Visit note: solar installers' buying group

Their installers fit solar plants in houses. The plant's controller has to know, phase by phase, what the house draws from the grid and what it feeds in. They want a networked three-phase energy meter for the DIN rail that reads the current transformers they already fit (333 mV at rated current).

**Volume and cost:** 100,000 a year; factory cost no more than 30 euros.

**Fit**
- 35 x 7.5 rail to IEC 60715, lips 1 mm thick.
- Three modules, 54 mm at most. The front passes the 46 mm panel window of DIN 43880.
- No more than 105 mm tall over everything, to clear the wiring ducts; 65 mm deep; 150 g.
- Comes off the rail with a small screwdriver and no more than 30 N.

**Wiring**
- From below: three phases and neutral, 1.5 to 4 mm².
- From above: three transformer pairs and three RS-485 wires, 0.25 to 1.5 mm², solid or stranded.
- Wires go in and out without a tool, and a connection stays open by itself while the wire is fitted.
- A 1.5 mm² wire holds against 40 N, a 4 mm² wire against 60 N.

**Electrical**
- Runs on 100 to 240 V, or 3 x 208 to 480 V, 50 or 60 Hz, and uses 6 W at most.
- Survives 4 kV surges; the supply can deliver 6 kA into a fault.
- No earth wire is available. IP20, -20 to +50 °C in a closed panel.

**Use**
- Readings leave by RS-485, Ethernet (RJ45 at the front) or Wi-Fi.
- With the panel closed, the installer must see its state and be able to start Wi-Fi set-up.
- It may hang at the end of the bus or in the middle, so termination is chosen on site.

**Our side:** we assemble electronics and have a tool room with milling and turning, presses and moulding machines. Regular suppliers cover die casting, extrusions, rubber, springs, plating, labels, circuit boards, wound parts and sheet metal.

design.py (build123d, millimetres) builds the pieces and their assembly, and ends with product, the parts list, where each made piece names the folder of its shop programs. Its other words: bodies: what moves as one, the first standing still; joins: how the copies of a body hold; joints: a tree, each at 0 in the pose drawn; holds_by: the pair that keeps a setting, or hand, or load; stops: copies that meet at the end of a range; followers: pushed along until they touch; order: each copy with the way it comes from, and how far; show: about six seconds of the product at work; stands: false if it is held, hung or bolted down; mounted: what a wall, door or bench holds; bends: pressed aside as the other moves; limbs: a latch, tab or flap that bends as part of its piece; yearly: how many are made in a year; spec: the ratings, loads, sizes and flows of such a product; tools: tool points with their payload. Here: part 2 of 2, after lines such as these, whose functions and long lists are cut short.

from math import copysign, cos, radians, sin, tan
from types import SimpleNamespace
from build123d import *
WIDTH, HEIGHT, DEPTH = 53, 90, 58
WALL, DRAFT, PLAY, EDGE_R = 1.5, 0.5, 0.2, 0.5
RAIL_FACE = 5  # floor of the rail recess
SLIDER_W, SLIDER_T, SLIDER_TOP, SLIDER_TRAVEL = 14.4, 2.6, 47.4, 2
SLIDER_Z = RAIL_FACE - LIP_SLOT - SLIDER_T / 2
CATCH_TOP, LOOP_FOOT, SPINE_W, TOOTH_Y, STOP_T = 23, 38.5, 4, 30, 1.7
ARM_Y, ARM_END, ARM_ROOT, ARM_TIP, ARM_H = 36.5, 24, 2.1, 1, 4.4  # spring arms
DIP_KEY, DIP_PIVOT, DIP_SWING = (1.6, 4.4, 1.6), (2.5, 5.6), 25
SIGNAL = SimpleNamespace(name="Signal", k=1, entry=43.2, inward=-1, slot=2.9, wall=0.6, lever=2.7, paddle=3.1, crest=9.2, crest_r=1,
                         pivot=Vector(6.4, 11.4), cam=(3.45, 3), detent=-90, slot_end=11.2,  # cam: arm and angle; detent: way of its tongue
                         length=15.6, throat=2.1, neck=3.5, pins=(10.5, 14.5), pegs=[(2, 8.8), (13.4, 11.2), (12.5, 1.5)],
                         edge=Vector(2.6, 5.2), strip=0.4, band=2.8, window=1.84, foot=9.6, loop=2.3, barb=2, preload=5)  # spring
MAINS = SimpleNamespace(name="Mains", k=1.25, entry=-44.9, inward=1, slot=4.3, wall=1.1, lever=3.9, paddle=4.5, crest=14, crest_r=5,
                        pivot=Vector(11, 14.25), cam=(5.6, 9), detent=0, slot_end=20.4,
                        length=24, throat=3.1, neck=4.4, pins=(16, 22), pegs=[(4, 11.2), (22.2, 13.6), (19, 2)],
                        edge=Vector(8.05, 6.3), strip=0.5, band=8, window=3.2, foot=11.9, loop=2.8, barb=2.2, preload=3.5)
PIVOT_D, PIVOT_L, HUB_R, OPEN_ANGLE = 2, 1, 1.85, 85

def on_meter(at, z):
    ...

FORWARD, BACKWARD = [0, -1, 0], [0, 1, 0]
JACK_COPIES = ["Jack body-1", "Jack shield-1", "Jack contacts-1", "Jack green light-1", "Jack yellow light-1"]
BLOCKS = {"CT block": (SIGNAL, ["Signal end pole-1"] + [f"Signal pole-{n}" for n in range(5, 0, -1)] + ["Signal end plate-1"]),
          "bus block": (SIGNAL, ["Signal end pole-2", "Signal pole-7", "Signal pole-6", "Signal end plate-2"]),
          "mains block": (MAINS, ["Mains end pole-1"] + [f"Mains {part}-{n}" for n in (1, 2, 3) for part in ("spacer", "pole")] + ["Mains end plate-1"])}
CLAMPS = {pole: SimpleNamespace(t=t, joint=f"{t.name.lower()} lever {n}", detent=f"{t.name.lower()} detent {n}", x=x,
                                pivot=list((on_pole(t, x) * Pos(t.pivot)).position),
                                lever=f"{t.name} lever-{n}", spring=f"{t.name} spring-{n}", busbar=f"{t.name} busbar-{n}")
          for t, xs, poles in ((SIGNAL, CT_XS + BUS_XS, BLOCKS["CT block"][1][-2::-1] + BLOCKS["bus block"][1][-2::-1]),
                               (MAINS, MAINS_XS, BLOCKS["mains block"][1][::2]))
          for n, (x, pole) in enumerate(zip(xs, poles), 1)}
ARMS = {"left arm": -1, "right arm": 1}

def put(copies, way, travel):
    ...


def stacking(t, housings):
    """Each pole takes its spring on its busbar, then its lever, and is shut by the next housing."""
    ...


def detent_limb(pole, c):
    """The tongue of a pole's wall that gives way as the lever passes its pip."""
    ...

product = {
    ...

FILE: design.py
    "limbs": [
        *[{"name": name, "of": "Rail slider-1", "at": list(on_meter((side * SPINE_W / 2, ARM_Y - ARM_ROOT / 2), SLIDER_Z).position),
           "axis": [0, side, 0], "range": [0, 8], "box": [[min(xs), ARM_Y - 3, -ARM_H], [max(xs), ARM_Y + 1, ARM_H]]}
          for name, side in ARMS.items() for xs in [(side * (SPINE_W / 2 + PLAY), side * WIDTH / 2)]],
        *[detent_limb(pole, c) for pole, c in CLAMPS.items()],
    ],
    "followers": [*[{"joint": name, "between": [name, "Base-1"], "toward": -1} for name in ARMS],
                  *[{"joint": c.detent, "between": [c.detent, c.lever], "toward": -1} for c in CLAMPS.values()]],
    "bends": [[c.spring, c.lever] for c in CLAMPS.values()],  # a clamp spring bends all the way from toe to knee
    "stops": [*[{"joint": "latch", "at": at, "between": ["Rail slider-1", "Base-1"]} for at in (0, SLIDER_TRAVEL)],
              *[{"joint": c.joint, "at": at, "between": [c.lever, pole]} for pole, c in CLAMPS.items() for at in (0, OPEN_ANGLE)]],
    "order": [
        {"put": ["Base-1"]},
        {"put": ["Rail slider-1"], "path": [[0, 0, -7.2], [0, 8, 0]]},
        {"group": "power unit", "steps": [
            {"put": ["Power board-1"]},
            *[step for name, block in BLOCKS.items() for step in ({"group": name, "steps": stacking(*block)}, put([f"@{name}"], FORWARD, 25))],
            put(["Header-1"], FORWARD, 20), put(["Bus switch-1", "Bus switch key-1", "Bus switch key-2"], FORWARD, 20)]},
        put(["@power unit"], FORWARD, 45),
        {"group": "meter unit", "steps": [{"put": ["Meter board-1"]}, put(["Header socket-1"], BACKWARD, 10), put(["Header-2"], FORWARD, 10)]},
        put(["@meter unit"], FORWARD, 35),
        {"group": "front unit", "steps": [{"put": ["Front board-1"]}, put(["Header socket-2"], BACKWARD, 10), put(JACK_COPIES, FORWARD, 10),
                                          put(["Light guide-1"], FORWARD, 20)]},
        put(["@front unit"], FORWARD, 20),
        put(["Touch spring-1"], FORWARD, 20),
        put(["Cover-1"], FORWARD, 60),
        put(["Overlay-1"], FORWARD, 10),
    ],
    "show": [{"move": {"latch": SLIDER_TRAVEL}, "seconds": 0.6}, {"move": {"latch": 0, "key 1": DIP_SWING, "key 2": DIP_SWING}, "seconds": 0.4},
             *[{"move": {c.joint: angle for c in CLAMPS.values() if c.t is t}, "seconds": 1} for angle in (OPEN_ANGLE, 0) for t in (SIGNAL, MAINS)],
             {"light": True, "seconds": 1.2}],
    "stands": False,
    "mounted": ["Base-1"],
    # The rail foot is the base's hooks with the slider's catch. The supply takes 100 to 480 V between any two terminals
    "spec": {"mates": [["Base-1", "DIN foot", list(on_meter((0, 0), RAIL_FACE).position), FORWARD]],
             "swap": {"pull": FORWARD, "grip": "Cover-1", "release": "latch", "live": False, "tools": True},
             "size": [WIDTH, DEPTH, 95], "volts": 480, "amps": 0.02, "hz": 50, "ka": 6, "bil_kv": 4, "watts": 5, "watts_lost": 2,
             "cooling": "AN", "ip": 20, "grams": 130},
}
